**Product**
A powered shopping cart that follows its shopper round a supermarket, with a basket, a place for bulky goods, a handle and a screen.

**Who and why**
- A supermarket chain is equipping its flagship stores. Shoppers should have both hands free, scan goods as they go and be guided on screen.
- Pilot fleet: 100 carts a year. An upper-middle product: looks and safety come before cost, but tooling must suit this volume.

**Goals**
- Carry 20 kg, half in the basket, half below it. Basket 25 litres or more, its rim 750 to 950 mm above the floor.
- Follow at 1.1 m/s on the level, even when other people step between.
- Run 6 hours on a 24 V battery, at 75 W average.

**Limits**
- Pass a 700 mm checkout gap; turn on the spot in a 900 mm aisle.
- At most 750 mm long, 1,150 mm high and 55 kg empty.

**Floor**
- Indoor tile, sometimes wet. Climb 5 degree ramps and hold there without power. Cross 4 mm edges from rest.
- Stop within 0.7 m from full speed on wet, level tile.

**Safety and abuse**
- Stop when it touches a shoe, in front or behind.
- Emergency stop to ISO 13850 from either end, independent of software.
- Staff can push it with a flat battery.
- Empty, it must not tip under 250 N down anywhere on the handle. Pushed back while parked, it slides before it tips.
- 150 N on handle, basket edge or screen does no damage.
- One litre spilt from the goods stays out of the electrics.

**Must fit**
- The chain's tablet: 240 x 172 x 9 mm, 0.52 kg, VESA 75 with M4 threads, USB 5 V.

**Maker**
A service-robot builder with its own assembly and test, and the usual suppliers of castings, mouldings, machined, sheet and printed parts, textiles, finishes and electronics.

**Design reasoning**

## What the floor and the shopper ask

I size the drive at the limits: 55 kg plus 20 kg is 75 kg, or 736 N.

- **Ramp:** 736 × sin 5° = 64 N. With 2 % rolling drag it is 79 N, or 3.3 N m at each of two 165 mm wheels.
- **Parking on it:** 64 × 0.0825 / 2 = 2.6 N m a wheel, without power.
- **Wet stop:** from 1.25 m/s within 0.7 m asks 1.12 m/s², or 84 N. At a friction of 0.3 the tyres must carry 279 N.
- **Shopper:** leaning on the handle tips the cart forward; pushing tips it back.

## Keeping weight on the tyres of a tall cart

| Choice | Alternative | Why it loses |
|---|---|---|
| Rockers, each with a drive wheel and a rear caster | Sprung drive wheels between fixed casters | 279 N of spring takes two thirds of an empty 43 kg cart off its casters, so the body nods |
| | Six rigid wheels | A 4 mm edge under the front casters lifts the axle 4 × 228/413 = 2.2 mm, and grip is lost |
| One column at the front | Column in the middle | It stands in the lower load space |
| Anti-tip foot under the nose | Casters under the handle | The base would take the 60 mm of toe room under the handle |
| Vacuum-formed shells | Injection moulding | Half-metre tools don't pay at 100 a year |

Each rocker's pivot lies 55 mm behind the axle and 173 mm ahead of the trailing caster's contact. The tyre therefore takes 173/228 = 76 % of the pivot's load. With the centre of gravity 27 mm ahead of the axle, the tyres carry half the weight.

On free rockers, a push back at the handle would soon lift the nose. Whenever the brakes are on, a sprung bolt therefore slides over each rocker's tail, with 3 mm of play. The frame then stands on the rear casters too. With those turned the bad way, the cart tips at 215/809 = 0.27 of its weight. At a friction of 0.5 it slides at 0.5 × 215/(188 + 0.5 × 809) = 0.18, as the push moves load from the braked tyres to the free casters. At 75 kg, a bolt that takes half the cart sees 368 × 173/88 = 723 N, against its rated 1,500 N.

The acetal foot hangs 8 mm off the floor. At the start of a 5 degree ramp it needs 82 × tan 5° = 7.2 mm. Its cone runs up to 17 mm, so it rides over edges.

## Drive wheels

| Per wheel | Needed | Given |
|---|---|---|
| Climbing | 3.3 N m | 5 N m rated, 12 peak |
| Holding | 2.6 N m | 5 N m spring-applied brake |
| Speed | 1.1 m/s | 145 rpm, 1.25 m/s |

Bought hub motors need no reducer. The tyre stands 52 mm outboard of the rocker: 184 N × 52 mm on the hollow 16 mm axle, at its flat, gives about 30 MPa. The motor brings its own two bearings. The rocker is milled aluminium with axle and pivot bores reamed in one set-up, which sets the wheel's toe. A steel plate on four M6 screws presses on the axle's flat.

## Column, ring and handle

Two 40 x 20 x 2 steel tubes carry column shells, basket, handle and screen. 150 N down on the back of the ring and 100 N in the basket give about 102 N m at their foot: on 2,686 mm³, 38 MPa.

The ring is a 20 x 2 hoop. At the first post hole behind its plate, half of 150 N at 276 mm works on about 175 mm³ left beside the hole: 118 MPa, with some twist besides. Hoop and spine cap are S355.

The handle is a 30 x 15 aluminium bar, 38.5 mm clear of the ring. Two 10 mm posts carry the screen's foot: 150 N on the tablet's top edge × 169 mm on 196 mm³ is 129 MPa.

## Goods and spills

The basket tapers from 523 mm across at the mouth to 424 mm at the foot and holds about 32 litres. Its rim rests on the ring, and a rubber pad props the floor's front. Its floor has no holes, and those in the wall begin 12 mm above it, so on a level floor a litre stays in the basket, 7 mm deep. The tray below is a closed basin with sealing washers under its screws and sponge cord at its rim. Hoods over the tyres keep floor water off the electrics.

## Pieces at 100 a year

| Pieces | Material | Process and what it asks |
|---|---|---|
| Base plate, forks, tails, battery strap, spine, ring frame | steel S235; hoop and cap S355 | laser, bend, weld: flat blanks, bend radius of one thickness; tubes sawn, hoop rolled, ring posts turned |
| Axle clamps | steel S235 | sawn from flat bar |
| Rockers | aluminium 6061-T6 | milled: open outline |
| Posts, standoffs, spacers, wheel caps | aluminium 6061-T6 | turned: hexagon bar or round slug |
| Deck, hatch, cradle, brackets, basket | aluminium 5052-H32 | laser, bent or rolled |
| Handle, basket rim | aluminium 6063-T6 | bent or rolled while soft, then aged; the rim is an extruded section |
| Large shells | ABS, flame-retardant round the battery | vacuum formed: open shapes, about 3 mm, routed thinner inside at the base seam |
| Support lid | ABS | laser-cut sheet |
| Trim, frames, tongues, hoods, toe guards, screen foot | PA12 | powder printed: bosses and lead-ins cost no tool |
| Anti-tip foot | acetal | turned |
| Windows; pads | acrylic; EPDM and foam | laser-cut; the lidar's window is then bent hot |
| Controller board | FR4 | etched, reflowed |

Formed walls scatter, so shells meet over printed tongues, and the shoulder's brackets have slots.

## Finding the shopper, seeing the rest

A camera alone loses its shopper behind others. Two ultra-wideband radios, 210 mm apart in the column's plastic flare, measure range and angle to a worn tag. A lidar looks through a 6 mm slit 187 mm above the floor. A depth camera, a front distance sensor, two rear ultrasonic sensors and three floor sensors add to its view. Safety edges, 28 to 36 mm above the floor, stand 5 mm proud of the skirt's foot. They end at the wheel openings, which would leave a toe 24 mm beside the tyre at the skirt's foot and 48 mm lower down. Toe guards therefore fill them from 12 mm above the floor, ahead of and behind each tyre and 6 mm clear of its tread, so the motors still slide out.

## Stopping without software

Two 40 mm mushrooms, on the back of the ring and on the column's face, lie in series with brakes, bolts and the drives' contactor. Either one drops them all. In front, a 12 mm button would be too small to strike with the palm. The front mushroom sits on a steel plate across the spine's tubes, so a blow doesn't bend the shell. Its top is 22 mm below the handle, and its face 32 mm behind the handle's front. A pull knob at the back lifts both brakes by Bowden cables, so staff can push a dead cart.

Brakes, bolts and contactor draw 23 W while rolling. Computer, tablet, camera, lidar and reader draw 33 W. That leaves 19 W of the 75 W for driving and small loads. A full cart takes 15 N × 1.1 m/s = 16 W at the tread, with motor losses on top, so the average over a shopping trip has to be measured. The pack holds 24 × 25 = 600 Wh.

## Cables, assembly, service

Power runs along the left side and signals along the right, so no cable lies over the battery. Motor and brake leads have slack for the rockers. The column's loom passes one grommet in the deck and is tied up the spine.

Order: base plate with casters and rockers, power parts, deck, skirt, then motors through the wheel arches. Next come spine, shoulder, ring frame, column front with its mushroom, and handle. Lidar, electronics and battery go in through a 280 x 297 mm opening in the deck, then hatch, tray, covers, basket and screen. For service, column back, tray and hatch come off, and the motors slide out with the skirt on.

## Check against the brief

- **Volume:** met; no injection moulds, only forming tools and a die for the basket rim's section. **Cost:** not costed.
- **Size:** met; 584 mm wide for the 700 mm gap, 671 of 750 long, 1,003 of 1,150 high. Turning sweeps 740 of the aisle's 900 mm.
- **Mass:** met on estimate, 43 kg, perhaps 48, of 55; to be weighed.
- **Basket:** met; 32 litres for the 25 asked, rim at 852 mm, within 750 to 950. **Payload 20 kg:** to be tested.
- **Speed:** met on the level, 1.25 m/s for the 1.1 asked. Down ramps I hold it to 0.6 m/s.
- **Ramp:** met by torque and brake, as worked above; grip on a wet ramp to be tested.
- **4 mm edge:** to be tested on dry tile, where the front casters ask about 138 N and the tyres, relieved to 305 N by their own thrust, grip with 152 N. Missed on wet tile: at a friction of 0.3 they grip with 92 N. There the controller backs it off 50 mm and takes the edge with a run-up: 92 N less 15 N of drag gives 3.9 J over 50 mm, and lifting the front casters' 736 × 82/240 = 251 N by 4 mm takes 1.0 J; to be tested.
- **Wet stop:** 110 N of grip would give 0.53 m, about 0.6 m with brake lag, but braking moves load from the tyres to the front casters; how much has to be worked out from the loaded centre of gravity, then tested. If it's too much, top speed must come down towards 1.1 m/s, which asks only 75 × 1.1² / (2 × 0.7) = 65 N before lag.
- **6 hours:** met at 75 W, even with a fifth of the pack lost: 24 × 25 × 0.8 / 75 = 6.4 hours. A 20 Ah pack, about 1 kg lighter, would miss it once it had lost a tenth.
- **250 N on the handle:** in the middle the tyres lift at 422 × 158/173 = 385 N, then the foot lands. At a corner it doesn't land, and with the casters turned the worst way I estimate 280 N; to be tested.
- **Parked push:** slides first on a level floor, as worked above; to be tested.
- **150 N loads:** spine and ring stay below half their steel's yield, as worked above. The screen's posts reach 129 of 235 MPa, and more when the load is on a corner of the tablet: that has to be worked out, and the posts made of S355 if they need it. Handle, ring and screen foot to be tested.
- **Shoe contact:** missed at full speed; the edges cut the drives in front and behind, but the cart still needs its braking distance, and the handle reaches 70 mm ahead of the front edge. The sensors must slow it to a creep before it reaches anyone, and the edges must give further than it then rolls; to be worked out and tested. The toe guards keep toes from under the tyres, but they don't switch, and they stand up to 6 mm outside the edges.
- **ISO 13850:** to be tested at both ends; each has a 40 mm mushroom, and in front the palm must reach it under the handle. The yellow ground that the standard wants behind each isn't in the model yet and must be added. **Following, spill:** to be tested. **Flat battery:** met; with the knob pulled, 43 kg rolls at 2 % drag, about 8 N. **Tablet:** met; VESA 75, M4 screws 5 mm into its threads, 5 V from the computer's USB.

Weak spots: on the move the bolts are drawn, and a push of about 46 N at the empty cart's handle lifts the nose, so the drives must give way first. That is missed so far: force sensors in the handle's mounts must make them yield well below that. Sensors and mounts that still carry 250 N on the handle, and the force at which the drives yield, have to be worked out and tested. Tyre wear eats the bolts' play, so tyres are changed when the 2 mm tread is gone.

The model that follows has neither these force sensors nor the stops' yellow grounds, nor the slowing and the deeper edges that shoe contact needs, and I won't release it without all of them.

design.py (build123d, millimetres) builds the pieces and their assembly, and ends with product, the parts list, where each made piece names the folder of its shop programs. Its other words: bodies: what moves as one, the first standing still; joins: how the copies of a body hold; joints: a tree, each at 0 in the pose drawn; holds_by: the pair that keeps a setting, or hand, or load; stops: copies that meet at the end of a range; couples: gears, screws, belts and cables; rolls: how it runs on the floor; cables: drawn only; order: each copy with the way it comes from, and how far; show: about six seconds of the product at work; along: threaded on before the wire is fixed; carries: the load of its use; yearly: how many are made in a year; spec: the ratings, loads, sizes and flows of such a product; drives: what moves each axis; tools: tool points with their payload. Part 1 of 4:

FILE: design.py
"""Following shopping cart: two braked hub motors on rockers and four casters under a column that carries basket, handle and screen."""

import math
from functools import cache

from build123d import *
from build123d.topology import SkipClean

# The front faces -y. The origin lies on the floor, midway between the drive wheels.

# Base shells
WALL = 3  # formed ABS
WAIST = 49  # half the straight side of the base's slot-shaped plan
SKIRT_Z, SEAM_Z = 34, 194
SKIRT_R, SEAM_R = 242, 256
SKIRT_EDGE = 6
SKIRT_OPENING_R, CASTER_ROOM = 214, 4.5  # the opening is scalloped for the casters' swing, the foot and the floor sensors
STRIP_R, STRIP_D, STRIP_Z = (233, 243), 8, 32  # the foot's inner edge and the middle of the bulb
STRIP_LEAD_R, STRIP_LEAD_ANGLE, STRIP_LEAD_HOLE = 223, 68, 10
SKIRT_LAND, SHOULDER_LAND, LAND_RUN = (2.3, 152), (2.7, 212), 5  # beside the seam the formed walls are routed inside: to what thickness, as far as what height
ARCH_Z, ARCH_R, ARCH_X, ARCH_BLEND = 78, 91, 258, (50, 105)
TOE_X, TOE_Z, TOE_GAP, TOE_TIE, TOE_FOOT = 192, 12, 6, (6, 12), (118, 6)  # the toe guards; the gap to the tread leaves room for the rockers' swing
BAND_HALF, BAND_Z, BAND_CORNER = 202, 164, 22
SLIT_Z, SLIT_H, SLIT_HALF = 187, 6, 195
PANE_R, PANE_T, PANE_Z, PANE_H, PANE_ANGLE = 249, 2, 181.5, 12, 53  # the window behind the slit
FRONT_SENSOR, FRONT_SENSOR_Y, FRONT_SENSOR_Z, FRONT_SENSOR_EARS = (56, 14, 13), -295, 174, 42
PANEL_HALF, PANEL_Z, PANEL_CORNER, PANEL_Y = 110, 122, 14, 259  # service panel
PANEL_FEET = [(x, 247) for x in (-70, 70)]
CONTROLS_Z, FUSE_X, FUSE_PITCH, SWITCH_X, RELEASE_X, SOCKET_X, SONAR_X = 158, -52, 28, -18, 16, 50, 86
COLUMN_Z = 400  # joint of shoulder and column
SHOULDER_INSET = (4, 4.1, 4.5, 5.3, 9, 14, 23, 36, 49.5, 61, 70, 75, 77)  # at the column's foot, in even steps from the front to the side
TRAY_Z, TRAY_RIM_Z, TRAY_RUN, TRAY_EDGE = 264, 311, 10, 9  # the wall runs in by TRAY_RUN from rim to floor
SWEEP_Y, SWEEP_R = -105, 160  # where the tray's rim starts to sweep up into the column, and on what radius
RAMP_Y, RAMP = -170, 35  # the tray's floor rises over the spine's foot to above its rim
SEAL_D, SEAL_GAP, TRAY_WASHER = 4, 2.8, (9, 4.2, 1.5)
TRAY_SCREWS = [(x, y) for x in (-100, 100) for y in (-90, 103)]
TRAY_RESTS = [(0, 5), (0, 160)]
BRACKET_R, BRACKET_W, BRACKET_SLOT = 204, 24, (7.5, 5)  # the slot takes up the scatter of the formed wall
TONGUE_T, TONGUE_LAP, TONGUE_BOND, TONGUE_FRONT, TONGUE_ANGLE = 3, 10, 16, -195, 62  # behind the seams
ARM_CLEAR = 2  # between a side tongue's arm and the wall as it is formed
SEAM = 0.4  # gap between two shells
GLUE = 0.15  # bond line
EDGE_BREAK = 0.3  # on cut metal that a hand meets

# Column
LEAN = 1.5
FRONT_Y, SPLIT_Y = -301, -248  # the column's face at its foot; the joint of its front and back
FRONT_R = 292
COLUMN = [  # z, radius of the face, half width at the crease, half width at the joint, radius of the crease
    (400, 240, 108, 141, 50), (430, 262, 108, 131, 30), (490, 292, 104, 120, 18), (560, 292, 98, 108, 15), (620, 292, 92, 99, 14),
    (670, 292, 91, 97, 14), (710, 292, 97, 106, 14), (745, 292, 116, 131, 18), (776, 292, 139, 163, 40), (793, 292, 150, 182, 90)]
PAST = 4  # the shells' bodies run on past their trimmed edges
SUPPORT_Z, SUPPORT_TOP = 545, 664
BACK = [(280, 117, 84), (350, 124.5, 83), (400, 130, 82), (430, 130, 81), (490, 120, 80), (SUPPORT_Z, 111, 79)]  # z, half width at the joint and at the back
SUPPORT = [  # z, half width at the joint, at the shoulder and at the back, y of the shoulder and of the back
    (SUPPORT_Z, 111, 98, 79, -226, -198), (585, 104, 93, 78, -220, -189), (610, 101, 93, 79, -212, -167), (628, 101, 95, 80, -203, -136),
    (643, 101, 97, 81, -195, -100), (656, 101, 98, 82, -189, -74), (SUPPORT_TOP, 101, 98, 83, -187, -68)]
SUPPORT_CORNERS = (20, 18)
INSERT_Z, INSERT_SEAM, INSERT_HALF = (278, 731), 366, (45, 39)  # bottom and top
INSERT_BEVEL, INSERT_DEPTH, INSERT_FLOOR, INSERT_LAP = 11, 7, 2, 7
WINDOW, WINDOW_Z, WINDOW_RIM = (28, 140), 455, 3.5
BAY, BAY_Z = (68, 90), 618
SCANNER, SCANNER_TILT, SCANNER_AT = (58, 38, 34), 34, (0, -322, 641)
FRONT_STOP, FRONT_STOP_PLATE, STOP_SPACER = 497, (108, 40), (20, 16.4, 8)  # the emergency stop in the column's face: its height along the spine, its plate and what stands it off that
TOP_SEAM = 1.5  # under the ring; it takes up the scatter of trim and weldment
FRAME_X, FRAME_T, FRAME_BLOCK, FRAME_ENDS = 87, 2.5, (12, 14), (570, 720)  # the frames in the column's wings

# Ring, handle, basket and screen
RING_Y, RING_R, RING_EDGE = -20, 292, 5
RING_BOTTOM, RING_SEAM, RING_SHOULDER, RING_TOP = 776, 793, 829, 842
RING_TOP_R, RING_BOTTOM_R, RING_BOTTOM_T = (262, 282), (250, 280), 3.2  # the shallow lower cover thins less
HANDLE_W, HANDLE_H, HANDLE_EDGE, HANDLE_Z = 15, 30, 2.5, 794
HANDLE_X, HANDLE_FRONT, HANDLE_BOW, HANDLE_CORNER = 231, -358, 392, 88  # on the bar's centre line
HANDLE_STEP_Y, HANDLE_END = -221, -141
HANDLE_SCREWS = [(s * HANDLE_X, y) for s in (-1, 1) for y in (-174, -148)]  # either side of the hoop, so that their tips clear it
BASKET_Z, BASKET_TOP, BASKET_R, BASKET_TAPER, BASKET_T = 667, 851, 212, 15, 2
BASKET_COLUMNS, BASKET_ROWS, BASKET_HOLE, BASKET_PITCH, BASKET_FIRST = 96, 10, 8, 17, 18
RIM_W, RIM_H, RIM_GAP = 17, 10, 11  # the gap is the half angle that the screen mount takes
TABLET, TABLET_AT, TABLET_LEAN, VESA = (240, 172, 9), (0, -277.5, 940.5), 43, 75
MOUNT_W, MOUNT_FRONT, MOUNT_BACK, MOUNT_T, MOUNT_SCREW_X = 96, -309, -282, 7, 26
LEAD_ANGLE, LEAD_R, LEAD_D, LEAD_SLOT = 19, 284.5, 3.5, (14, 7)  # the slot passes the tablet's USB-C plug, 12.4 x 6.5
STOP_Z, STOP_PLATE, STOP_HOLE = 804, (32, 40), 21  # the emergency stop, on the back of the ring, so low that a socket on its nut clears the hoop

# Chassis
PLATE_Z, PLATE_T, PLATE_R = 100, 5, 243.5  # its edge backs the skirt
CRADLE_CUTOUT, DRIVER_CUTOUT, CUTOUT_CORNER = (180, 80), (116, 76), 10
POST_D, POST_H = 16, 140
DECK_T, DECK_R, HATCH_T = 5, 228, 3
OPENING, OPENING_Y, HATCH_LAP = (280, 297), -121, 16  # battery and electronics lift out through the deck; y is the front edge
HATCH_SCREWS = [(s * (OPENING[0] + HATCH_LAP) / 2, y) for s in (-1, 1) for y in (-80, 90)]
TIE_LOOP, TIE_LIFT, TIE_HOLE = 12, 9, 5
DECK_TIES = [(x, y) for x in (205, -205) for y in (85, -85)]
FRONT_POSTS = [(s * 105, y) for s in (-1, 1) for y in (-222, -136)]
REAR_POSTS = [(s * x, y) for s in (-1, 1) for x, y in ((187, 62), (128, 198))]
STANDOFF_D, STANDOFF_R, STANDOFF_ANGLES = 10, 224, (-50, 0, 50, 130, 171, 189, 230)  # from the back
LOOM_AT, LOOM_HOLE = (0, -222), 30
MOTOR_LEAD_AT, MOTOR_LEAD_HOLE, MOTOR_LEAD_D = (93, -14), 16, 6
FRONT_CASTERS, REAR_CASTERS = [(70, -205), (-70, -205)], [(85, 208), (-85, 208)]  # as far out as they can swing inside the skirt
FRONT_CASTER, REAR_CASTER = (75, 24, 20, 46, PLATE_Z), (50, 18, 20, 40, 70)  # wheel, its width, trail, hole pitch, height
CASTER_PLATE, CASTER_TURN = 2.5, 45  # the front casters' plates stand on a corner, between posts and lidar
FOOT_AT, FOOT_D, FOOT_Z, FOOT_SOLE, FOOT_LEAD, FOOT_WEB, FOOT_BORES = (0, -255), 50, 8, 24, 9, 33, (6.6, 19)  # the anti-tip foot clears the start of a 5 degree ramp, and its cone ends above a 15 mm step
FOOT_WASHER = (18, 6.4, 1.6)  # ISO 7093
GUARD_X, GUARD_R, GUARD_T, GUARD_GAP, GUARD_NOTCH, GUARD_COLLAR = 197, 92, 2.5, 2.5, 49, 10  # the mudguards leave room for the rockers' swing
GUARD_FOOT, GUARD_SCREW = (30, 3), (212, 103)
FLOOR_SENSORS, FLOOR_VIEW = [(146, 211), (0, 243), (-146, 211)], 28
LOCK_LEAD_AT, LEAD_HOLE = (-48, 157), 12

# Drive wheels and rockers
# Each drive wheel shares a rocker with the rear caster of its side. On the move the frame stands on the two pivots and the front casters, with no spring to nod or heel on.
# Whenever the brakes are on, a sprung bolt lies over each rocker's tail, and the frame stands on the rear casters too.
WHEEL_D, TYRE_W, TRACK = 165, 46, 452
CAP_D, CAP_BORE, CAP_X, CAP_H, CAP_WEB, CAP_SPOKE, CAP_HUB = 134, 100, 247.5, 13.5, 3, 4, 18
AXLE_D, AXLE_FIT, AXLE_FLAT, AXLE_END, AXLE_COLLAR = 16, 0.03, 6.5, 122, (24, 8)
BRAKE_D, BRAKE_DISC, BRAKE_GAP = 80, 3, 0.2
LEVER_R, LEVER_T, LEVER_LUG, LEVER_LUG_Y, RELEASE_PULL, BOWDEN_D = 33, 4, (14, 8, 6), 22, 12, 4  # the brakes' hand release
ROCKER_X, ROCKER_W, ROCKER_Y, ROCKER_Z, ROCKER_STEP, ROCKER_FILLET = 149, 50, (-62, 126), 58, 68, 11
PIVOT_Y, PIVOT_Z, ROCK = 55, 76, 4.5  # the pivot lies high, so that braking presses the tyre down
PIVOT_D, PIVOT_L, PIVOT_THREAD, PIVOT_WASHER = 12, 65, (10, 16), 2.5  # shoulder screw ISO 7379
BUSH_D, BUSH_L, BUSH_FLANGE = 14, 12, (20, 1)
FORK_T, FORK_NOSE, FORK_END, FORK_PLAY, FORK_HOLES, DOWEL = 5, 22, 117, 0.5, (24, 66), (5, 10)
CLAMP, CLAMP_HOLES, CLAMP_GAP = (40, 48, 8), (22, 32), 0.5
TAIL_T, TAIL_Y, TAIL_HOLES, TAIL_KNEE = 6, 103, (30, 26), 166
LOCK, LOCK_FLANGE, LOCK_HOLES, LOCK_X, LOCK_Y = (48, 28, 31), (48, 3.5), (30, 38), 121, 143  # the locking solenoids
BOLT_D, BOLT_STROKE, BOLT_TIP, BOLT_PLAY = 10, 8, 1.5, 3  # the play over the tail lets the bolt in on loaded, worn tyres and a tiled floor
BUFFER, BUFFER_STUD, BUFFER_X = (20, 15), 10, 140

# Spine and ring frame
THICK, MEDIUM, THIN = 6, 3, 2
SPINE_Y, TUBE, TUBE_X = -269.5, (40, 20, 2), 58
GUSSET = (52, 65)
SENSOR_PLATE, SENSOR_PLATE_Z = 104, (108, 482)  # heights along the spine
CAMERA_CUTOUT = (56, 68)
BOSSES = [(x, z) for x in (-26, 26) for z in (152, 434)]
FRAME_SCREWS = [(x, z) for x in (FRAME_X, -FRAME_X) for z in (158, 268, 475)]
BACK_STANDOFFS = [(x, z) for x in (-27, 27) for z in (122, 268)]
BACK_SEAT = (14, 0.6)  # spot face in the formed cover
HOLDER_SCREWS = [(0, 326), (0, 392)]
CAMERA, CAMERA_HOLES = (29, 26, 124), 95
SENSOR_LEAD_HOLES, SENSOR_LEAD_HOLE = [(0, 284), (0, 347)], 22  # their grommets pass a USB-A plug
PLATE_TIE, TUBE_TIES = 120, (295, 420)
ARM_W, ARM_END, ARM_DEPTH = 92, -118, (66, 18)
ARM_SCREWS = [(x, y) for x in (-24, 24) for y in (-205, -135)]
HOOP_R, HOOP_D, HOOP_WALL = 271, 20, 2
RING_PLATE_R, RING_PLATE_ANGLE, CAP_ANGLE = (256, 286), 65, 27
CAP_SCREW_PLACES = [(-23, 264), (-5.5, 278), (5.5, 278), (23, 264)]  # angle and radius: either side of the hoop, so that their tips clear it
RING_POST_ANGLES, RING_POST_HOLE = (50, 88, 126, 164, -164, -126, -88, -50), STANDOFF_D + 0.2
RADIO, RADIO_AT, RADIO_HOLES = (24, 30, 8), (105, -276, 768), 20  # they look out through plastic under the handle, 15 or more from spine, ring frame and basket

# Electrics
BATTERY, BATTERY_Y, STRAP_W, STRAP_PAD = (230, 130, 95), 75, 40, (6, 4)  # the foam pad free, and squeezed by a third
BATTERY_SCREWS = [(x, BATTERY_Y + y) for x in (-127, 127) for y in (-11, 11)]
SHELF, SHELF_Y = (224, 116, 46), -60
SHELF_RELIEF, SHELF_RELIEF_CORNER = (124, -31), 4  # beyond this x and y its feet are cut away for the axle clamps' swing
SHELF_SCREWS = [(x, SHELF_Y + y) for x in (-126, 126) for y in (-45, 20)]
DRIVER, DRIVER_HOLES = (150, 97, 31), (140, 60)
COMPUTER, COMPUTER_X, COMPUTER_HOLES = (115, 111, 37), -46, (75, 75)
BOARD, BOARD_CORNER, BOARD_X, BOARD_HOLES, BOARD_HOLE, BOARD_LIFT = (86, 110, 1.6), 3, 62, (76, 100), 3.2, 6
LIDAR_Y, LIDAR_Z, LIDAR_BRACKET, LIDAR_HOLES = -236, 156, (84, 56), (40, 30)
LIDAR_SCREWS, CLINCH_HOLE = [(x, LIDAR_Y - 10) for x in (-55, 55)], 5.4
UNITS = {"Contactor": (0, 178, 66), "Terminal block": (180, 138, 68), "Converter": (162, -128, 66), "Speaker": (-162, -128, 62), "Sense fuse": (-72, 188, 44)}  # x, y, distance of the two screws

PLUGS = {  # on the controller board: x, y, turn, series, poles. Each 24 V circuit has a series of its own, and each stop button and kind of sensor its own number of poles
    "supply": (-24, 47, 0, "VH", 2), "coil": (-7, 48, 0, "XH", 3), "rear stop": (8, 47, 0, "Micro-Fit", 4), "column stop": (22, 47, 0, "Micro-Fit", 2),
    "left brake": (34, 36, 90, "Mini-Fit", 4), "right brake": (34, 21, 90, "Mini-Fit", 4), "locks": (36, 6, 90, "XA", 2), "driver": (36, -35, 90, "SL", 4),
    "left sonar": (37, -7, 90, "PH", 4), "right sonar": (37, -20, 90, "PH", 4), "left radio": (20, -49, 0, "PH", 5), "right radio": (2, -49, 0, "PH", 5),
    "front sensor": (-18, -49, 0, "PH", 6), "computer": (-37, -37, 90, "PH", 3), "front edge": (-37, -27, 90, "PH", 2), "rear edge": (-37, -13, 90, "PH", 2), "floor sensors": (-37, 2, 90, "PH", 7)}

# ISO 4762 and ISO 7380: pitch, cap head, key, button head, its height, its key
METRIC = {3: (0.5, 5.5, 2.5, 5.7, 1.65, 2), 4: (0.7, 7, 3, 7.6, 2.2, 2.5), 5: (0.8, 8.5, 4, 9.5, 2.75, 3), 6: (1, 10, 5, 10.5, 3.3, 4)}

# Sizes that follow
PLATE_TOP = PLATE_Z + PLATE_T
DECK_Z = PLATE_TOP + POST_H
DECK_TOP = DECK_Z + DECK_T
HATCH_TOP = DECK_TOP + HATCH_T
AXLE_Z = WHEEL_D / 2
STANDOFF_H = PLATE_Z - SKIRT_Z - WALL
SPINE_Z = DECK_TOP + THICK
HOOP_Z = RING_TOP - WALL - HOOP_D / 2
RING_PLATE_Z = HOOP_Z - HOOP_D / 2 - THICK
SPINE_TOP = RING_PLATE_Z - THICK
RING_POST_H = RING_TOP - WALL - RING_BOTTOM - RING_BOTTOM_T
MOUNT_POST_Z = HOOP_Z - HOOP_D / 2 + 1  # sunk for the plug weld
ARM_Z = SUPPORT_TOP - WALL
CLAMP_Z = AXLE_Z + AXLE_FLAT
TAIL_Z = REAR_CASTER[-1]
TAIL_TOP = TAIL_Z + TAIL_T
FORK_W = ROCKER_W + 2 * (BUSH_FLANGE[1] + FORK_T) + FORK_PLAY
COLLAR_X = ROCKER_X + ROCKER_W / 2
BRAKE_X = COLLAR_X + AXLE_COLLAR[1]
BOLT_Z = TAIL_TOP + BOLT_PLAY + BOLT_D / 2
COLUMN_TOP = RING_SEAM + 0.2 - TOP_SEAM
TUBE_BACK = TUBE[1] / 2
SENSOR_BACK = TUBE_BACK + MEDIUM
COVER_BACK = SENSOR_BACK + STANDOFF_H + WALL - BACK_SEAT[1]
SHELF_TOP = PLATE_TOP + SHELF[2]
BOARD_Z = SHELF_TOP + BOARD_LIFT
ROCKERS = [ROCKER_X, -ROCKER_X]
LOW = (Align.CENTER, Align.CENTER, Align.MIN)
HIGH = (Align.CENTER, Align.CENTER, Align.MAX)


def sin(degrees):
    return math.sin(math.radians(degrees))


def cos(degrees):
    return math.cos(math.radians(degrees))


def tan(degrees):
    return math.tan(math.radians(degrees))


def grid(size, x=0, y=0):
    """The corners of a hole pattern."""
    return [(x + i * size[0] / 2, y + j * size[1] / 2) for i in (-1, 1) for j in (-1, 1)]


def on_ring(angle, r=HOOP_R):
    """A place round the ring, by its angle from the front."""
    return (r * sin(angle), RING_Y - r * cos(angle))


def facing(point, way):
    """A place whose z axis points the given way."""
    return Plane(point, z_dir=way).location


def radial(y, angle):
    """The upright plane that runs out from (0, y) at that angle from +x."""
    return Plane((0, y, 0), x_dir=(cos(angle), sin(angle), 0), z_dir=(sin(angle), -cos(angle), 0))


def face_y(z):
    return FRONT_Y - (z - COLUMN_Z) * tan(LEAN)


def spine_y(z, behind=0):
    """The y of a plane that lies so far behind the spine's middle."""
    return SPINE_Y - (z - SPINE_Z) * tan(LEAN) + behind / cos(LEAN)


def basket_r(z):
    return BASKET_R + (z - BASKET_Z) * tan(BASKET_TAPER)


def on_base(angle, r):
    """A place round the base, by its angle from the back."""
    return (r * sin(angle), math.copysign(WAIST, cos(angle)) + r * cos(angle))


STANDOFFS = [on_base(angle, STANDOFF_R) for angle in STANDOFF_ANGLES]
STRIP_LEADS = {"rear edge": -STRIP_LEAD_ANGLE, "front edge": 180 + STRIP_LEAD_ANGLE}
STRIP_LEAD_HOLES = [on_base(angle, STRIP_LEAD_R) for angle in STRIP_LEADS.values()]
BRACKETS = [Pos(0, -25), Pos(0, -25) * Rot(0, 0, 180), Pos(0, WAIST) * Rot(0, 0, 55), Pos(0, WAIST) * Rot(0, 0, 125)]
FRONT_BRACKETS = [Pos(0, -WAIST) * Rot(0, 0, s * 58 - 90) for s in (1, -1)]
BRACKET_SCREWS = [tuple((b * Pos(BRACKET_R, 0)).position)[:2] for b in BRACKETS + FRONT_BRACKETS]
MOUNT_SCREWS = [on_ring(s * math.degrees(math.asin(MOUNT_SCREW_X / HOOP_R))) for s in (-1, 1)]
RADIOS = [Pos(s * RADIO_AT[0], *RADIO_AT[1:]) * Rot(-90, 0, 0) for s in (1, -1)]  # z points back
RADIO_BOSSES = [radio * Pos(0, s * RADIO_HOLES / 2) for radio in RADIOS for s in (-1, 1)]
LEAD_AT = on_ring(LEAD_ANGLE, LEAD_R)
LEAD_PLACE = Pos(*LEAD_AT) * Rot(0, 0, LEAD_ANGLE)
STOP_AT = Pos(0, RING_Y + HOOP_R + HOOP_D / 2 + MEDIUM, STOP_Z) * Rot(90, 180, 0)  # y is up, z points back
UNIT_SCREWS = [(x + s * pitch / 2, y) if name == "Contactor" else (x, y + s * pitch / 2) for name, (x, y, pitch) in UNITS.items() for s in (-1, 1)]
SIDES = [Rot(0, 0, 0), Rot(0, 0, 180)]  # left, right
SPINE = Pos(0, SPINE_Y, SPINE_Z) * Rot(LEAN, 0, 0)
FACE = Pos(0, FRONT_Y, COLUMN_Z) * Rot(90 + LEAN, 0, 0) * Pos(0, -COLUMN_Z)  # on the column's face: y is the height, z points out
FOOT_LEAN = math.degrees(math.atan(SHOULDER_INSET[0] / (COLUMN_Z - SEAM_Z)))
FOOT_FACE = Pos(0, FRONT_Y, COLUMN_Z) * Rot(90 - FOOT_LEAN, 0, 0) * Pos(0, -COLUMN_Z)  # the same on the shoulder
SCREEN = Pos(TABLET_AT) * Rot(90 - TABLET_LEAN, 0, 0)
SCANNER_FACE = Pos(SCANNER_AT) * Rot(90 - SCANNER_TILT, 0, 0)
BAND_TURN = 45  # the band lies across the diagonal of the printer


# Sections and bodies that the shells are cut from


def smooth(rows, step):
    """Rows at even heights, on curves through the given ones that never overshoot them."""
    rates = [[(v - u) / (b[0] - a[0]) for u, v in zip(a, b)] for a, b in zip(rows, rows[1:])]
    slopes = [rates[0], *([2 * p * q / (p + q) if p * q > 0 else 0 for p, q in zip(a, b)] for a, b in zip(rates, rates[1:])), rates[-1]]
    count, out = round((rows[-1][0] - rows[0][0]) / step), []
    for i in range(count + 1):
        z = rows[0][0] + (rows[-1][0] - rows[0][0]) * i / count
        k = min(sum(r[0] <= z for r in rows), len(rows) - 1) - 1
        h = rows[k + 1][0] - rows[k][0]
        t = (z - rows[k][0]) / h
        out.append([(1 + 2 * t) * (1 - t) ** 2 * a + t * (1 - t) ** 2 * h * p + t * t * (3 - 2 * t) * b + t * t * (t - 1) * h * q
                    for a, b, p, q in zip(rows[k], rows[k + 1], slopes[k], slopes[k + 1])])
    return out


def run_on(rows):
    """The rows with the first and last moved straight on, so that a body runs out past its shell's ends."""
    def on(end, near):
        return [e + (e - n) * PAST / abs(end[0] - near[0]) for e, n in zip(end, near)]
    return [on(rows[0], rows[1]), *rows[1:-1], on(rows[-1], rows[-2])]


def left_of(a, b):
    way = (b - a).normalized()
    return Vector(-way.Y, way.X)


def crossing(a, b, c, d):
    """Where the lines ab and cd meet."""
    return a + (b - a) * ((c - a).cross(d - c).Z / (b - a).cross(d - c).Z)


def inner_side(sides, heights, k, wall):
    """The k-th of a stack of lines, moved to its left so far that the wall is true on a slope."""
    below, above = max(k - 1, 0), min(k + 1, len(sides) - 1)
    inward = left_of(*sides[k])
    slopes = [inward.dot(a - b) / (heights[above] - heights[below]) for a, b in zip(sides[above], sides[below])]
    return [p + inward * wall * math.hypot(1, slope) for p, slope in zip(sides[k], slopes)]


def at_y(a, b, y):
    return a + (b - a) * ((y - a.Y) / (b.Y - a.Y))


def flipped(point):
    return Vector(-point.X, point.Y)


def corners_at(sketch, *points):
    return [sketch.vertices().sort_by_distance(p)[0] for p in points]


def strip(path, t, radius):
    """The section of a sheet of thickness t that lies left of the path and is bent to the given inside radius."""
    path = [Vector(p) for p in path]
    lines = [(a + left_of(a, b) * t, b + left_of(a, b) * t) for a, b in zip(path, path[1:])]
    other = [lines[0][0], *(crossing(*a, *b) for a, b in zip(lines, lines[1:])), lines[-1][1]]
    with BuildSketch() as section:
        Polygon(*path, *other[::-1], align=None)
        for a, b, c, d in zip(path, path[1:], path[2:], other[1:]):
            outer, inner = (b, d) if (b - a).cross(c - b).Z > 0 else (d, b)
            fillet(corners_at(section, outer), radius + t)
            fillet(corners_at(section, inner), radius)
    return section.sketch


def plan(r):
    """The base's slot-shaped plan."""
    with BuildSketch() as outline:
        SlotCenterToCenter(2 * WAIST, 2 * r, rotation=90)
    return outline.sketch


def skirt_r(z):
    return SKIRT_R + (SEAM_R - SKIRT_R) * (z - SKIRT_Z) / (SEAM_Z - SKIRT_Z)


@cache
def skirt_body(wall=0, top=SEAM_Z):
    with BuildPart() as body:
        for z in (SKIRT_Z + wall, top):
            with BuildSketch(Plane.XY.offset(z)):
                add(plan(skirt_r(z) - wall))
        loft(ruled=True)
        fillet(body.faces().sort_by(Axis.Z)[0].edges(), SKIRT_EDGE - wall)
    return body.part


def notch(half, z, corner, top):
    """A notch that is open at the top, as seen from the front."""
    with BuildSketch() as outline:
        with Locations((0, z)):
            Rectangle(2 * half, top - z, align=(Align.CENTER, Align.MIN))
        fillet(outline.vertices().group_by(Axis.Y)[0], corner)
    return outline.sketch


def arch(r):
    """A wheel arch, as seen from the side."""
    with BuildSketch() as outline:
        with Locations((0, ARCH_Z)):
            Circle(r)
            Rectangle(2 * r, ARCH_Z, align=(Align.CENTER, Align.MAX))
    return outline.sketch


@cache
def stations():
    """Round the base from the back, counter-clockwise: a centre, the way out from it, and the shoulder's inset there."""
    steps = len(SHOULDER_INSET) - 1
    half = [(Vector(0, -WAIST), Vector(sin(90 * k / steps), -cos(90 * k / steps)), inset) for k, inset in enumerate(SHOULDER_INSET)]
    half += [(Vector(0, WAIST * k / 2), Vector(1, 0), SHOULDER_INSET[-1]) for k in (-1, 0, 1)]
    half += [(Vector(0, WAIST), Vector(cos(90 * k / steps), sin(90 * k / steps)), SHOULDER_INSET[-1]) for k in range(steps + 1)]
    return [(centre, flipped(out), inset) for centre, out, inset in half[:0:-1]] + half[:-1]


def inner_ring(outline, z, wall):
    """The points of outline(z), moved inward so far that the wall is true on the slope."""
    points, above = outline(z), outline(z + 1)
    inward = [left_of(points[k - 1], points[(k + 1) % len(points)]) for k in range(len(points))]
    return [p + n * wall * math.hypot(1, n.dot(q - p)) for p, q, n in zip(points, above, inward)]


def ring_section(outline, z, wall):
    points = inner_ring(outline, z, wall)
    return Pos(0, 0, z) * Face(Wire([Edge.make_spline(points, periodic=True, parameters=list(range(len(points) + 1)))]))


def shoulder_outline(z):
    """Straight up the front, and curving inward elsewhere."""
    t = (z - SEAM_Z) / (COLUMN_Z - SEAM_Z)
    return [centre + out * (SEAM_R - inset * t + 0.3 * (inset - SHOULDER_INSET[0]) * t * (1 - t)) for centre, out, inset in stations()]


@cache
def shoulder_body(wall=0, past=0):
    with BuildPart() as body:
        loft([ring_section(shoulder_outline, SEAM_Z - past + (COLUMN_Z - SEAM_Z + 2 * past) * k / 4, wall) for k in range(5)])
    return body.part


def rim_z(y):
    """The height of the tray's rim."""
    return TRAY_RIM_Z + SWEEP_R - math.sqrt(SWEEP_R**2 - (min(max(y, SPLIT_Y - 4), SWEEP_Y) - SWEEP_Y) ** 2)


def above_rim():
    """What is trimmed off shoulder and tray, as seen from the side."""
    with BuildSketch() as outline:
        with Locations((SWEEP_Y, TRAY_RIM_Z)):
            Circle(SWEEP_R, align=(Align.CENTER, Align.MIN))
            Rectangle(2 * SEAM_R, 2 * SWEEP_R, align=(Align.MIN, Align.MIN))
    return outline.sketch


@cache
def tray_rim():
    """Where the tray's outside meets the rim, 0.8 inside the shoulder: a point and its height for each station."""
    rim = []
    for k in range(len(stations())):
        z = TRAY_RIM_Z
        for _ in range(6):
            z = rim_z(shoulder_outline(z)[k].Y)
        rim.append((inner_ring(shoulder_outline, z, WALL + 0.8)[k], z))
    return rim


def tray_outline(z):
    return [point + out * TRAY_RUN * (z - height) / (height - TRAY_Z) for (point, height), (_, out, _) in zip(tray_rim(), stations())]


def ramp(lift=0):
    """The underside of the tray's ramp, or a plane so far above it."""
    return Plane((0, RAMP_Y, TRAY_Z), x_dir=(1, 0, 0), z_dir=(0, sin(RAMP), cos(RAMP))).offset(lift)


@cache
def tray_body(wall=0, top=COLUMN_Z):
    """A leaning wall on a rounded edge, and the ramp in front."""
    turn, radius = 90 - math.degrees(math.atan(TRAY_RUN / (TRAY_RIM_Z - TRAY_Z))), TRAY_EDGE - wall
    edge = [ring_section(tray_outline, TRAY_Z + TRAY_EDGE - radius * cos(a), wall + radius * (1 - cos(turn - a))) for a in (0, turn / 3, 2 * turn / 3, turn)]
    with BuildPart() as body:
        loft(edge)
        loft([edge[-1], ring_section(tray_outline, top, wall)], ruled=True)
        split(bisect_by=ramp(wall))
    return body.part


def seam_outline(z):
    return shoulder_outline(z) if z >= SEAM_Z else [centre + out * skirt_r(z) for centre, out, _ in stations()]


@cache
def tongue_ring():
    """What the tongues are cut from: bonded on the shoulder's land, it hangs 0.5 or more inside the skirt's, with a lead-in."""
    low, bonded = SEAM_Z - TONGUE_LAP, SHOULDER_LAND[0] + GLUE
    with BuildPart() as body:
        loft([ring_section(seam_outline, z, depth) for z, depth in ((low - 3, WALL + 1.8), (low, WALL), (SEAM_Z, bonded), (SEAM_Z + TONGUE_BOND, bonded))], ruled=True)
        loft([ring_section(seam_outline, z, WALL + SEAM + TONGUE_T) for z in (low - 4, SEAM_Z, SEAM_Z + TONGUE_BOND + 1)], ruled=True, mode=Mode.SUBTRACT)
    return body.part


@cache
def column_body(wall=0):
    """The column's front; with a wall the room in it."""
    rows = run_on(smooth(COLUMN, 14))
    heights = [row[0] for row in rows]
    sides = [(Vector(crease, face_y(z) + r - math.sqrt(r * r - crease**2)), Vector(joint, SPLIT_Y)) for z, r, crease, joint, _ in rows]
    sections = []
    for k, (z, r, _, _, rounding) in enumerate(rows):
        a, b = inner_side(sides, heights, k, wall)
        centre, way = Vector(0, face_y(z) + r), (b - a).normalized()
        along = (centre - a).dot(way)
        crease = a + way * (along - math.sqrt(along**2 - (centre - a).length ** 2 + (r - wall) ** 2))
        end = at_y(a, b, SPLIT_Y + PAST)
        with BuildSketch(Plane.XY.offset(z)) as section:
            with BuildLine():
                ThreePointArc(flipped(crease), (0, face_y(z) + wall), crease)
                Polyline(crease, end, flipped(end), flipped(crease))
            make_face()
            fillet(corners_at(section, crease, flipped(crease)), rounding - wall)
        sections.append(section.sketch)
    with BuildPart() as body:
        loft(sections)
    return body.part


def back_body(heights, outlines, roundings, wall):
    """A body behind the column's joint, through half outlines that run from the joint to the middle of the back."""
    sections = []
    for k, z in enumerate(heights):
        lines = [inner_side([o[i:i + 2] for o in outlines], heights, k, wall) for i in range(len(outlines[0]) - 1)]
        half = [at_y(*lines[0], SPLIT_Y - PAST), *(crossing(*a, *b) for a, b in zip(lines, lines[1:]))]
        with BuildSketch(Plane.XY.offset(z)) as section:
            Polygon(*half, *map(flipped, half[::-1]), align=None)
            for corner, rounding in zip(half[1:], roundings):
                fillet(corners_at(section, corner, flipped(corner)), rounding - wall)
        sections.append(section.sketch)
    with BuildPart() as body:
        loft(sections)
    return body.part


@cache
def column_back_body(wall=0):
    rows = run_on(smooth(BACK, 14))
    outlines = [[Vector(joint, SPLIT_Y), Vector(back, spine_y(z, COVER_BACK)), Vector(0, spine_y(z, COVER_BACK))] for z, joint, back in rows]
    return back_body([row[0] for row in rows], outlines, [18], wall)


@cache
def support_body(wall=0):
    rows = run_on(smooth(SUPPORT, 7))
    outlines = [[Vector(joint, SPLIT_Y), Vector(side, side_y), Vector(back, back_y), Vector(0, back_y)] for _, joint, side, back, side_y, back_y in rows]
    return back_body([row[0] for row in rows], outlines, SUPPORT_CORNERS, wall)


def insert_outline(grow=0):
    """The insert as seen from the front: parallel in the shoulder, narrowing up the column."""
    (bottom, top), (wide, narrow) = INSERT_Z, INSERT_HALF
    with BuildSketch() as outline:
        with BuildLine():
            right = [(wide + grow, bottom + wide), (wide + grow, COLUMN_Z), (narrow + grow, top - narrow)]
            left = [(-x, z) for x, z in right]
            Polyline(*right)
            ThreePointArc(right[-1], (0, top + grow), left[-1])
            Polyline(*left)
            ThreePointArc(left[0], (0, bottom - grow), right[0])
        make_face()
    return outline.sketch


def trim_box(front, back, bottom, top):
    """What a shell is trimmed to."""
    with BuildPart() as body:
        with Locations((0, front, bottom)):
            Box(2 * RING_R, back - front, top - bottom, align=(Align.CENTER, Align.MIN, Align.MIN))
    return body.part


def mirrored(left):
    """The right-hand piece."""
    with BuildPart() as part:
        add(mirror(left, about=Plane.YZ, mode=Mode.PRIVATE))
    return part.part


def basket_cone(clear, bottom, top):
    """The room that the basket takes, with some clearance."""
    with BuildPart() as body:
        with Locations((0, RING_Y, bottom)):
            Cone(basket_r(bottom) + clear, basket_r(top) + clear, top - bottom, align=LOW, rotation=(0, 0, 90))
    return body.part


# Base shells

SKIRT_ROUTED = [(SKIRT_LAND[1] - LAND_RUN, WALL + 0.2), SKIRT_LAND[::-1], (SEAM_Z + 5, SKIRT_LAND[0])]  # height and wall
SHOULDER_ROUTED = [(SEAM_Z - 1, SHOULDER_LAND[0]), SHOULDER_LAND[::-1], (SHOULDER_LAND[1] + LAND_RUN, WALL + 0.4)]


@cache
def skirt_blank():
    with BuildPart() as part:
        add(skirt_body(0, SEAM_Z - SEAM))
        add(skirt_body(WALL, SEAM_Z + 5), mode=Mode.SUBTRACT)
        for z, wall in SKIRT_ROUTED:
            with BuildSketch(Plane.XY.offset(z)):
                add(plan(skirt_r(z) - wall))
        loft(ruled=True, mode=Mode.SUBTRACT)
    return part.part


def skirt_opening():
    with BuildSketch() as outline:
        add(plan(SKIRT_OPENING_R))
        for places, (wheel, _, trail, _, _) in ((FRONT_CASTERS, FRONT_CASTER), (REAR_CASTERS, REAR_CASTER)):
            with Locations(*places):
                Circle(trail + wheel / 2 + CASTER_ROOM)
        with Locations(FOOT_AT):
            Circle(FOOT_D / 2 + 2)
        with Locations(*FLOOR_SENSORS):
            Circle(FLOOR_VIEW / 2)
        fillet(outline.vertices().filter_by(lambda corner: abs(corner.Y) > 2 * WAIST), 3)
    return outline.sketch


def make_skirt():
    with BuildPart() as part:
        add(skirt_blank())
        with BuildSketch(Plane.XY.offset(SKIRT_Z)):
            add(skirt_opening())
            with Locations(*STANDOFFS):
                Circle(5 / 2)
            with Locations(*STRIP_LEAD_HOLES):
                Circle(STRIP_LEAD_HOLE / 2)
        extrude(amount=WALL, mode=Mode.SUBTRACT)
        with BuildSketch(Plane.YZ):
            add(arch(ARCH_R))
        extrude(amount=SEAM_R + 5, both=True, mode=Mode.SUBTRACT)
        for outline, way in ((notch(BAND_HALF, BAND_Z, BAND_CORNER, SEAM_Z + 5), 1), (notch(PANEL_HALF, PANEL_Z, PANEL_CORNER, SEAM_Z + 5), -1)):
            with BuildSketch(Plane.XZ):
                add(outline)
            extrude(amount=way * 2 * SEAM_R, mode=Mode.SUBTRACT)
    return part.part


def make_edge_strip():
    """Safety edge round the skirt's foot, from arch to arch: its bulb, which holds the switching strips, meets a shoe before the skirt does."""
    inner, middle = STRIP_R
    with BuildPart() as part:
        with BuildSketch(radial(-WAIST, 180)):
            with Locations((middle, STRIP_Z)):
                Circle(STRIP_D / 2)
                Rectangle(middle - inner, STRIP_D, align=(Align.MAX, Align.CENTER))
        revolve(axis=Axis((0, -WAIST, 0), (0, 0, 1)), revolution_arc=180)
        split(bisect_by=Plane.XZ.offset(ARCH_R))
        add(skirt_body(), mode=Mode.SUBTRACT)
    return part.part


def make_wheel_arch():
    """Flared lip that is bonded round the wheel's opening; its ends curve back into the skirt."""
    with BuildPart() as part:
        for x, r in ((ARCH_X - 28, ARCH_R + 16), (ARCH_X, ARCH_R + 7)):
            with BuildSketch(Plane.YZ.offset(x)):
                add(arch(r))
        loft(ruled=True)
        fillet(part.faces().sort_by(Axis.X)[-1].edges().filter_by(lambda e: e.center().Z > 1), 3)
        with BuildSketch(Plane.YZ):
            add(arch(ARCH_R - 1))
        extrude(amount=ARCH_X, mode=Mode.SUBTRACT)
        add(skirt_body(-GLUE, SEAM_Z + 5), mode=Mode.SUBTRACT)
        with BuildSketch(Plane.XZ):
            with BuildLine():
                blend = TangentArc((ARCH_X + 0.5, ARCH_BLEND[1]), (skirt_r(ARCH_BLEND[0]) - 1, ARCH_BLEND[0]), tangent=(0, -1))
                Polyline(blend @ 1, (0, ARCH_BLEND[0]), (0, SEAM_Z), (ARCH_X + 0.5, SEAM_Z), blend @ 0)
            make_face()
        extrude(amount=SEAM_R, both=True, mode=Mode.INTERSECT)
    return part.part


def make_toe_guard():
    """Keeps toes from under a tyre: a wedge ahead of it and one behind, tied inboard of it, so that the motor slides out over them. Its feet are bonded under the skirt"""
    top = SKIRT_Z - GLUE
    with BuildPart() as part:
        with BuildSketch(Plane.YZ.offset(TOE_X)):
            with Locations((0, TOE_Z)):
                Rectangle(2 * ARCH_R - 1, top - TOE_Z, align=(Align.CENTER, Align.MIN))
            with Locations((0, AXLE_Z)):
                Circle(WHEEL_D / 2 + TOE_GAP, mode=Mode.SUBTRACT)
        extrude(amount=(TRACK + TYRE_W) / 2 - TOE_X)
        with Locations((TOE_X, 0, TOE_Z)):
            Box(TOE_TIE[0], 2 * ARCH_R - 1, TOE_TIE[1], align=(Align.MIN, Align.CENTER, Align.MIN))
        with BuildSketch(Plane.XY.offset(top)):
            add(plan(STRIP_R[0] - 1))
            with Locations((TOE_X, 0)):
                Rectangle(SEAM_R, 2 * TOE_FOOT[0], align=(Align.MIN, Align.CENTER), mode=Mode.INTERSECT)
            Rectangle(2 * SEAM_R, 2 * ARCH_R - 8, mode=Mode.SUBTRACT)
        extrude(amount=-TOE_FOOT[1])
    return part.part


def make_sensor_band():
    """Red band with the lidar's slit and the window of the front sensor."""
    width, _, height = FRONT_SENSOR
    with BuildPart() as band:
        with BuildSketch(Plane.XZ):
            add(notch(BAND_HALF - 0.5, BAND_Z + SEAM, BAND_CORNER, SEAM_Z - SEAM))
        extrude(amount=2 * SEAM_R)
        add(skirt_body(), mode=Mode.INTERSECT)
        with BuildPart():  # tongue that laps the skirt
            with BuildSketch(Plane.XZ):
                add(notch(BAND_HALF - 8, BAND_Z - 10, 12, BAND_Z + 14))
            extrude(amount=2 * SEAM_R)
            add(skirt_body(SKIRT_LAND[0] + GLUE), mode=Mode.INTERSECT)
        add(skirt_body(SKIRT_EDGE - 0.2, SEAM_Z + 5), mode=Mode.SUBTRACT)
        with BuildSketch(radial(-WAIST, -90 - PANE_ANGLE)):  # the window's seat, which rises as a tongue inside the shoulder
            seat, inside = PANE_R + GLUE, SEAM_R - WALL - SEAM
            Polygon((seat, PANE_Z), (seat + 2, PANE_Z), (inside, SEAM_Z - 1), (inside, SEAM_Z + 1), (inside - 1.5, SEAM_Z + TONGUE_LAP), (seat, SEAM_Z + TONGUE_LAP), align=None)
        revolve(axis=Axis((0, -WAIST, 0), (0, 0, 1)), revolution_arc=2 * PANE_ANGLE)
        with Locations((0, FRONT_SENSOR_Y, PANE_Z - 0.2)):  # flat seat of the sensor
            Box(2 * FRONT_SENSOR_EARS + 12, 20, height + 3, align=(Align.CENTER, Align.MIN, Align.MAX), mode=Mode.SUBTRACT)
        with Locations((0, FRONT_SENSOR_Y, FRONT_SENSOR_Z)):
            Box(2 * FRONT_SENSOR_EARS + 12, 3, height - 1, align=(Align.CENTER, Align.MAX, Align.CENTER))
        with BuildSketch(Plane.XZ):
            with Locations((0, SLIT_Z)):
                SlotOverall(2 * SLIT_HALF, SLIT_H)
            with Locations((0, FRONT_SENSOR_Z)):
                RectangleRounded(width + 1, height + 1, 3)
                with GridLocations(2 * FRONT_SENSOR_EARS, 0, 2, 1):
                    Circle(3.4 / 2)
        extrude(amount=2 * SEAM_R, mode=Mode.SUBTRACT)
        with BuildSketch(Plane.XZ.offset(3 - FRONT_SENSOR_Y)):
            with Locations((-FRONT_SENSOR_EARS, FRONT_SENSOR_Z), (FRONT_SENSOR_EARS, FRONT_SENSOR_Z)):
                Circle(7 / 2)
        extrude(amount=10, mode=Mode.SUBTRACT)
    with BuildPart() as part:
        add(band.part, rotation=(0, 0, BAND_TURN))
    return part.part


def make_lidar_window():
    """Passes infrared; bonded behind the slit, it shuts it and ties the band's upper edge to the rest"""
    with BuildPart() as part:
        with BuildSketch(radial(0, -90 - PANE_ANGLE)):
            with Locations((PANE_R, 0)):
                Rectangle(PANE_T, PANE_H, align=(Align.MAX, Align.MIN))
        revolve(axis=Axis.Z, revolution_arc=2 * PANE_ANGLE)
    return part.part


def wall_r(z):
    """The radius of what is bonded inside the back of the shoulder."""
    return inner_ring(shoulder_outline, z, WALL + GLUE)[0].Y - WAIST


def make_service_panel():
    """Recess in the back of the skirt for the fuses, main switch, brake release, charge socket and two ultrasonic sensors"""
    with BuildPart() as part:
        with BuildSketch(Plane.XZ.offset(WALL - PANEL_Y)):
            add(notch(PANEL_HALF - 0.4, PANEL_Z + 0.4, PANEL_CORNER, SEAM_Z - 0.4))
        extrude(amount=-60)
        add(skirt_body(), mode=Mode.INTERSECT)
        with BuildSketch(Plane.XZ.offset(-PANEL_Y)):
            add(notch(PANEL_HALF - WALL, PANEL_Z + WALL, PANEL_CORNER - WALL, SEAM_Z - WALL))
        extrude(amount=-60, mode=Mode.SUBTRACT)
        with BuildSketch(radial(WAIST, TONGUE_ANGLE + 4)):  # tongue inside the shoulder
            low, top = wall_r(SEAM_Z) - GLUE, wall_r(SEAM_Z + TONGUE_LAP) - 1
            Polygon((low, SEAM_Z - 1), (top, SEAM_Z + TONGUE_LAP), (top - 2, SEAM_Z + TONGUE_LAP), (top - 1, SEAM_Z - 1), align=None)
        revolve(axis=Axis((0, WAIST, 0), (0, 0, 1)), revolution_arc=180 - 2 * (TONGUE_ANGLE + 4))
        for x, y in PANEL_FEET:
            with Locations((x, y - 7, PLATE_TOP)):
                Box(16, PANEL_Y - y + 7, PANEL_Z + 8 - PLATE_TOP, align=(Align.CENTER, Align.MIN, Align.MIN))
            with Locations((x, y, PLATE_TOP)):
                Cylinder(5 / 2, 10, align=LOW, mode=Mode.SUBTRACT)
        with BuildSketch(Plane.XZ.offset(-PANEL_Y)):
            for name, places in PANEL_PLACES.items():
                with Locations(*places):
                    Circle(PANEL_PARTS[name][0] / 2 + 0.15)
        extrude(amount=WALL, mode=Mode.SUBTRACT)
    return part.part


@cache
def shoulder_blank():
    with BuildPart() as part:
        add(shoulder_body())
        add(shoulder_body(WALL, 3), mode=Mode.SUBTRACT)
        loft([ring_section(shoulder_outline, z, wall) for z, wall in SHOULDER_ROUTED], ruled=True, mode=Mode.SUBTRACT)
    return part.part


def make_shoulder():
    with BuildPart() as part:
        add(shoulder_blank())
        with BuildSketch(Plane.YZ):
            add(above_rim())
        extrude(amount=SEAM_R + 5, both=True, mode=Mode.SUBTRACT)
        with BuildSketch(Plane.XZ):
            add(notch(INSERT_HALF[0], INSERT_Z[0], INSERT_HALF[0] - 0.5, COLUMN_Z + 5))
        extrude(amount=2 * SEAM_R, mode=Mode.SUBTRACT)
    return part.part


def make_shoulder_bracket():
    """Bonded inside the shoulder and screwed to the deck"""
    top, middle = DECK_TOP + 40, DECK_TOP + 20
    with BuildPart() as part:
        with BuildSketch(Plane.XZ):
            with BuildLine():
                ThreePointArc((wall_r(DECK_TOP), DECK_TOP), (wall_r(middle), middle), (wall_r(top), top))
                Polyline((wall_r(top), top), (wall_r(top) - 5, top), (BRACKET_R + 14, DECK_TOP + 4), (BRACKET_R - 8, DECK_TOP + 4), (BRACKET_R - 8, DECK_TOP), (wall_r(DECK_TOP), DECK_TOP))
            make_face()
        revolve(axis=Axis.Z)
        Box(SEAM_R, BRACKET_W, 2 * COLUMN_Z, align=(Align.MIN, Align.CENTER, Align.CENTER), mode=Mode.INTERSECT)
        with BuildSketch(Plane((BRACKET_R, 0, DECK_TOP))):
            SlotOverall(*BRACKET_SLOT)
        extrude(amount=4, mode=Mode.SUBTRACT)
    return part.part


def make_rear_tongue():
    """Lines up skirt and shoulder between wheel and service panel"""
    with BuildPart() as part:
        add(Pos(0, -WAIST) * tongue_ring())
        with BuildSketch():
            Polygon((0, 0), *[(2 * SEAM_R * cos(a), 2 * SEAM_R * sin(a)) for a in (2, TONGUE_ANGLE - 2)], align=None)
        extrude(amount=COLUMN_Z, mode=Mode.INTERSECT)
    return part.part


@cache
def make_left_tongue():
    """Lines up skirt and shoulder between band and wheel, and screws the shoulder's front to the deck"""
    with BuildPart() as part:
        add(tongue_ring())
        add(trim_box(TONGUE_FRONT, WAIST, 0, COLUMN_Z), mode=Mode.INTERSECT)
        split(bisect_by=Plane.YZ)
        with BuildPart():
            with BuildSketch(FRONT_BRACKETS[0] * Plane.XZ.location):
                low, top = SEAM_Z - 2, DECK_TOP + 30
                Polygon((SEAM_R, low), (SEAM_R, top), (DECK_R + 2, top), (BRACKET_R + 14, DECK_TOP + 4), (BRACKET_R - 8, DECK_TOP + 4), (BRACKET_R - 8, DECK_TOP),
                        (DECK_R + 3, DECK_TOP), (SEAM_R - 18, low), align=None)
            extrude(amount=BRACKET_W / 2, both=True)
            add(shoulder_body(WALL + ARM_CLEAR), mode=Mode.INTERSECT)
        with BuildSketch(FRONT_BRACKETS[0] * Pos(BRACKET_R, 0, DECK_TOP)):
            SlotOverall(*BRACKET_SLOT)
        extrude(amount=4, mode=Mode.SUBTRACT)
    return part.part


def make_right_tongue():
    return mirrored(make_left_tongue())


def make_tray_seal():
    """Sponge cord, bonded inside the shoulder's rim; the tray's wall squeezes it to SEAL_GAP"""
    def gap(k, z):
        wall = inner_ring(shoulder_outline, z, WALL)
        return left_of(wall[k - 1], wall[k + 1]).dot(tray_outline(z)[k] - wall[k])
    rim, centres = tray_rim(), []
    for k in range(-len(rim) // 2, len(rim) // 2):
        edge, top = rim[k]
        if edge.Y > SPLIT_Y + 20:
            z = top - 5 * (SEAL_GAP - gap(k, top)) / (gap(k, top - 5) - gap(k, top))
            centres.append(inner_ring(shoulder_outline, z, WALL + SEAL_GAP / 2)[k] + Vector(0, 0, z))
    with BuildPart() as part:
        with BuildLine():
            path = Spline(*centres)
        with BuildSketch(Plane(path @ 0, z_dir=path % 0)):
            Circle(SEAL_D / 2)
        sweep(path=path)
    return part.part


@cache
def tray_blank():
    with BuildPart() as part:
        add(tray_body())
        add(tray_body(WALL, COLUMN_Z + 5), mode=Mode.SUBTRACT)
        split(bisect_by=Plane.XZ.offset(-SPLIT_Y - SEAM), keep=Keep.BOTTOM)
    return part.part


def make_tray():
    """A closed basin: a spill stays in it."""
    with BuildPart() as part:
        add(tray_blank())
        with BuildSketch(Plane.YZ):
            add(above_rim())
        extrude(amount=SEAM_R + 5, both=True, mode=Mode.SUBTRACT)
        with BuildSketch(Plane.XY.offset(TRAY_Z - 1)):
            with Locations(*TRAY_SCREWS):
                Circle(5 / 2)
        extrude(amount=TRAY_EDGE, mode=Mode.SUBTRACT)
    return part.part

# Column shells


def make_column_front():
    with BuildPart() as part:
        add(column_body())
        add(trim_box(2 * FRONT_Y, SPLIT_Y, COLUMN_Z + SEAM, COLUMN_TOP), mode=Mode.INTERSECT)
        add(column_body(WALL), mode=Mode.SUBTRACT)
        with BuildSketch(Plane.XZ):
            add(insert_outline())
        extrude(amount=2 * SEAM_R, mode=Mode.SUBTRACT)
        with Locations(FRONT_STOP_AT):  # clear of the emergency stop's collar
            Cylinder(STOP_HOLE / 2 + 1, 40, mode=Mode.SUBTRACT)
    return part.part


def column_frame(outline, screws, *more):
    """A skin for the left wing of the column's front, cut to the outline, with blocks for the screws and what more is given."""
    seats = on_spine(screws, TUBE_BACK)
    with BuildPart() as body:
        with BuildSketch(Plane.XZ.offset(-SPLIT_Y)):
            Polygon(*outline, align=None)
        extrude(amount=100, dir=(0, -1, 0))
        add(column_body(WALL + GLUE + FRAME_T), mode=Mode.SUBTRACT)
        with Locations(*[SPINE * Pos(x, TUBE_BACK, z) for x, z in screws]):
            Box(FRAME_BLOCK[0], 40, FRAME_BLOCK[1], align=(Align.CENTER, Align.MAX, Align.CENTER))
        add(more)
        add(column_body(WALL + GLUE), mode=Mode.INTERSECT)
        with Locations(*seats):
            Cylinder(5 / 2, 10, align=HIGH, mode=Mode.SUBTRACT)
    return body.part


FRAME_EDGE = FRAME_X - FRAME_BLOCK[0] / 2


@cache
def make_left_lower_frame():
    """Bonded in the column's front and screwed to the spine; its tongues line up shoulder, column back and basket support"""
    rows = [row for row in smooth([*BACK, (SUPPORT[1][0], SUPPORT[1][1], SUPPORT[1][3])], 14) if COLUMN_Z + 2 < row[0] < FRAME_ENDS[0] + 2]
    sections = {"land": [], "tongue": []}
    for z, joint, back in rows:
        slant = (joint - back) / (spine_y(z, COVER_BACK) - SPLIT_Y)
        x = joint - (WALL + SEAM) * math.hypot(1, slant)
        land = [(x - 5, 0), (x - 5, -FRAME_T), (x + 20, -FRAME_T), (x + 20, 0)]
        tongue = [(x - 3.5, 0), (x - 0.5, 0), (x - 5 * slant - 1, 5), (x - 5 * slant - 3.5, 5)]
        for name, corners in (("land", land), ("tongue", tongue)):
            with BuildSketch(Plane((0, SPLIT_Y, z))) as section:
                Polygon(*corners, align=None)
            sections[name].append(section.sketch)
    low, top = COLUMN_Z + SEAM / 2, rows[-1][0]
    skin = column_frame([(FRAME_EDGE, low), (RING_R, low), (RING_R, top), (FRAME_EDGE, top)], FRAME_SCREWS[:2], loft(sections["land"]))
    with BuildPart() as part:
        loft([Pos(0, 0, SEAM / 2 - drop) * ring_section(shoulder_outline, COLUMN_Z, WALL + SEAM + lead) for drop, lead in ((TONGUE_LAP, 1.5), (TONGUE_LAP / 2, 0), (0, 0))], ruled=True)
        extrude(ring_section(shoulder_outline, COLUMN_Z, WALL + SEAM + TONGUE_T + 1), amount=TONGUE_LAP, both=True, mode=Mode.SUBTRACT)
        split(bisect_by=Plane.XZ.offset(-SPLIT_Y))
        split(bisect_by=Plane.YZ.offset(FRAME_EDGE))
        add(skin)
        loft(sections["tongue"])
    return part.part


def make_right_lower_frame():
    return mirrored(make_left_lower_frame())


@cache
def make_left_upper_frame():
    """Bonded in the column's flare and screwed to the spine; it carries a radio, and its tongue stands inside the ring's cover"""
    low, knee, edge, top = FRAME_ENDS[1], FRAME_ENDS[1] + 22, RADIO_AT[0] - 5, COLUMN_TOP + 0.2
    with BuildPart() as bosses:
        with Locations(*RADIO_BOSSES[:2]):
            Cylinder(8 / 2, 30, align=HIGH)
    skin = column_frame([(FRAME_EDGE, low), (RING_R, low), (RING_R, top), (edge, top), (edge, knee), (FRAME_EDGE, knee)], FRAME_SCREWS[2:3], bosses.part)
    with BuildPart() as part:
        with BuildSketch(radial(RING_Y, -90)):
            with Locations((RING_R - WALL - 0.5, top)):
                Polygon((-8, 0), (0, 0), (0, 6), (-0.8, 9), (-2.2, 9), (-2.2, FRAME_T), (-8, FRAME_T), align=None)
        revolve(axis=RING_AXIS, revolution_arc=90)
        split(bisect_by=Plane.XZ.offset(-SPLIT_Y))
        split(bisect_by=Plane.YZ.offset(edge))
        add(skin)
        with Locations(*RADIO_BOSSES[:2]):
            Cylinder(4 / 2, 6, align=HIGH, mode=Mode.SUBTRACT)
    return part.part


def make_right_upper_frame():
    return mirrored(make_left_upper_frame())


BACK_FOOT = ramp(WALL + 1)


def make_column_back():
    """Inner cover of the column, from the tray's ramp to the basket's support"""
    with BuildPart() as part:
        add(column_back_body())
        add(trim_box(SPLIT_Y + SEAM, RING_R, BACK[0][0], SUPPORT_Z), mode=Mode.INTERSECT)
        add(column_back_body(WALL), mode=Mode.SUBTRACT)
        split(bisect_by=BACK_FOOT)
        with Locations(*[SPINE * facing((x, SENSOR_BACK + STANDOFF_H, z), (0, 1, 0)) for x, z in BACK_STANDOFFS]):
            Cylinder(5 / 2, 12, mode=Mode.SUBTRACT)
            Cylinder(BACK_SEAT[0] / 2, WALL, align=HIGH, mode=Mode.SUBTRACT)
    return part.part


def make_basket_support():
    """Cowl over the support arm."""
    with BuildPart() as part:
        add(support_body())
        add(trim_box(SPLIT_Y + SEAM, RING_R, SUPPORT_Z + SEAM, ARM_Z - GLUE), mode=Mode.INTERSECT)
        add(support_body(WALL), mode=Mode.SUBTRACT)
    return part.part


def make_support_lid():
    """Closes the cowl and is screwed to the arm"""
    _, joint, side, back, side_y, back_y = SUPPORT[-1]
    half = [Vector(joint, SPLIT_Y + SEAM), Vector(side, side_y), Vector(back, back_y)]
    with BuildSketch() as outline:
        Polygon(*half, *map(flipped, half[::-1]), align=None)
        for corner, rounding in zip(half[1:], SUPPORT_CORNERS):
            fillet(corners_at(outline, corner, flipped(corner)), rounding)
    return flat_plate(WALL, outline.sketch, [(4, ARM_SCREWS)])


def make_column_liner():
    """Closes the column in front of the basket"""
    rows = [row for row in smooth(COLUMN, 14) if SUPPORT_TOP + 5 < row[0] < RING_BOTTOM - 5]
    edge = [(SUPPORT[-1][1] - 1, SUPPORT_TOP), *((joint - 1, z) for z, _, _, joint, _ in rows), (COLUMN[-2][3] - 2, RING_BOTTOM - 0.5)]
    with BuildPart() as part:
        with BuildSketch(Plane.XZ.offset(-SPLIT_Y - SEAM)):
            with BuildLine():
                Spline(*edge)
                Polyline((0, SUPPORT_TOP), edge[0])
                Polyline(edge[-1], (0, edge[-1][1]))
                mirror(about=Plane.YZ)
            make_face()
        extrude(amount=-2.2)
        with BuildPart():
            add(basket_cone(4.5, SUPPORT_TOP + 20, edge[-1][1]))
            split(bisect_by=Plane.XZ.offset(-SPLIT_Y - 1))
        add(basket_cone(2.5, SUPPORT_TOP + 10, RING_SEAM), mode=Mode.SUBTRACT)
        with Locations((0, SPLIT_Y + SEAM, SUPPORT_TOP)):
            Box(2 * edge[0][0] - 6, 12, 2.5, align=(Align.CENTER, Align.MIN, Align.MIN))
    return part.part
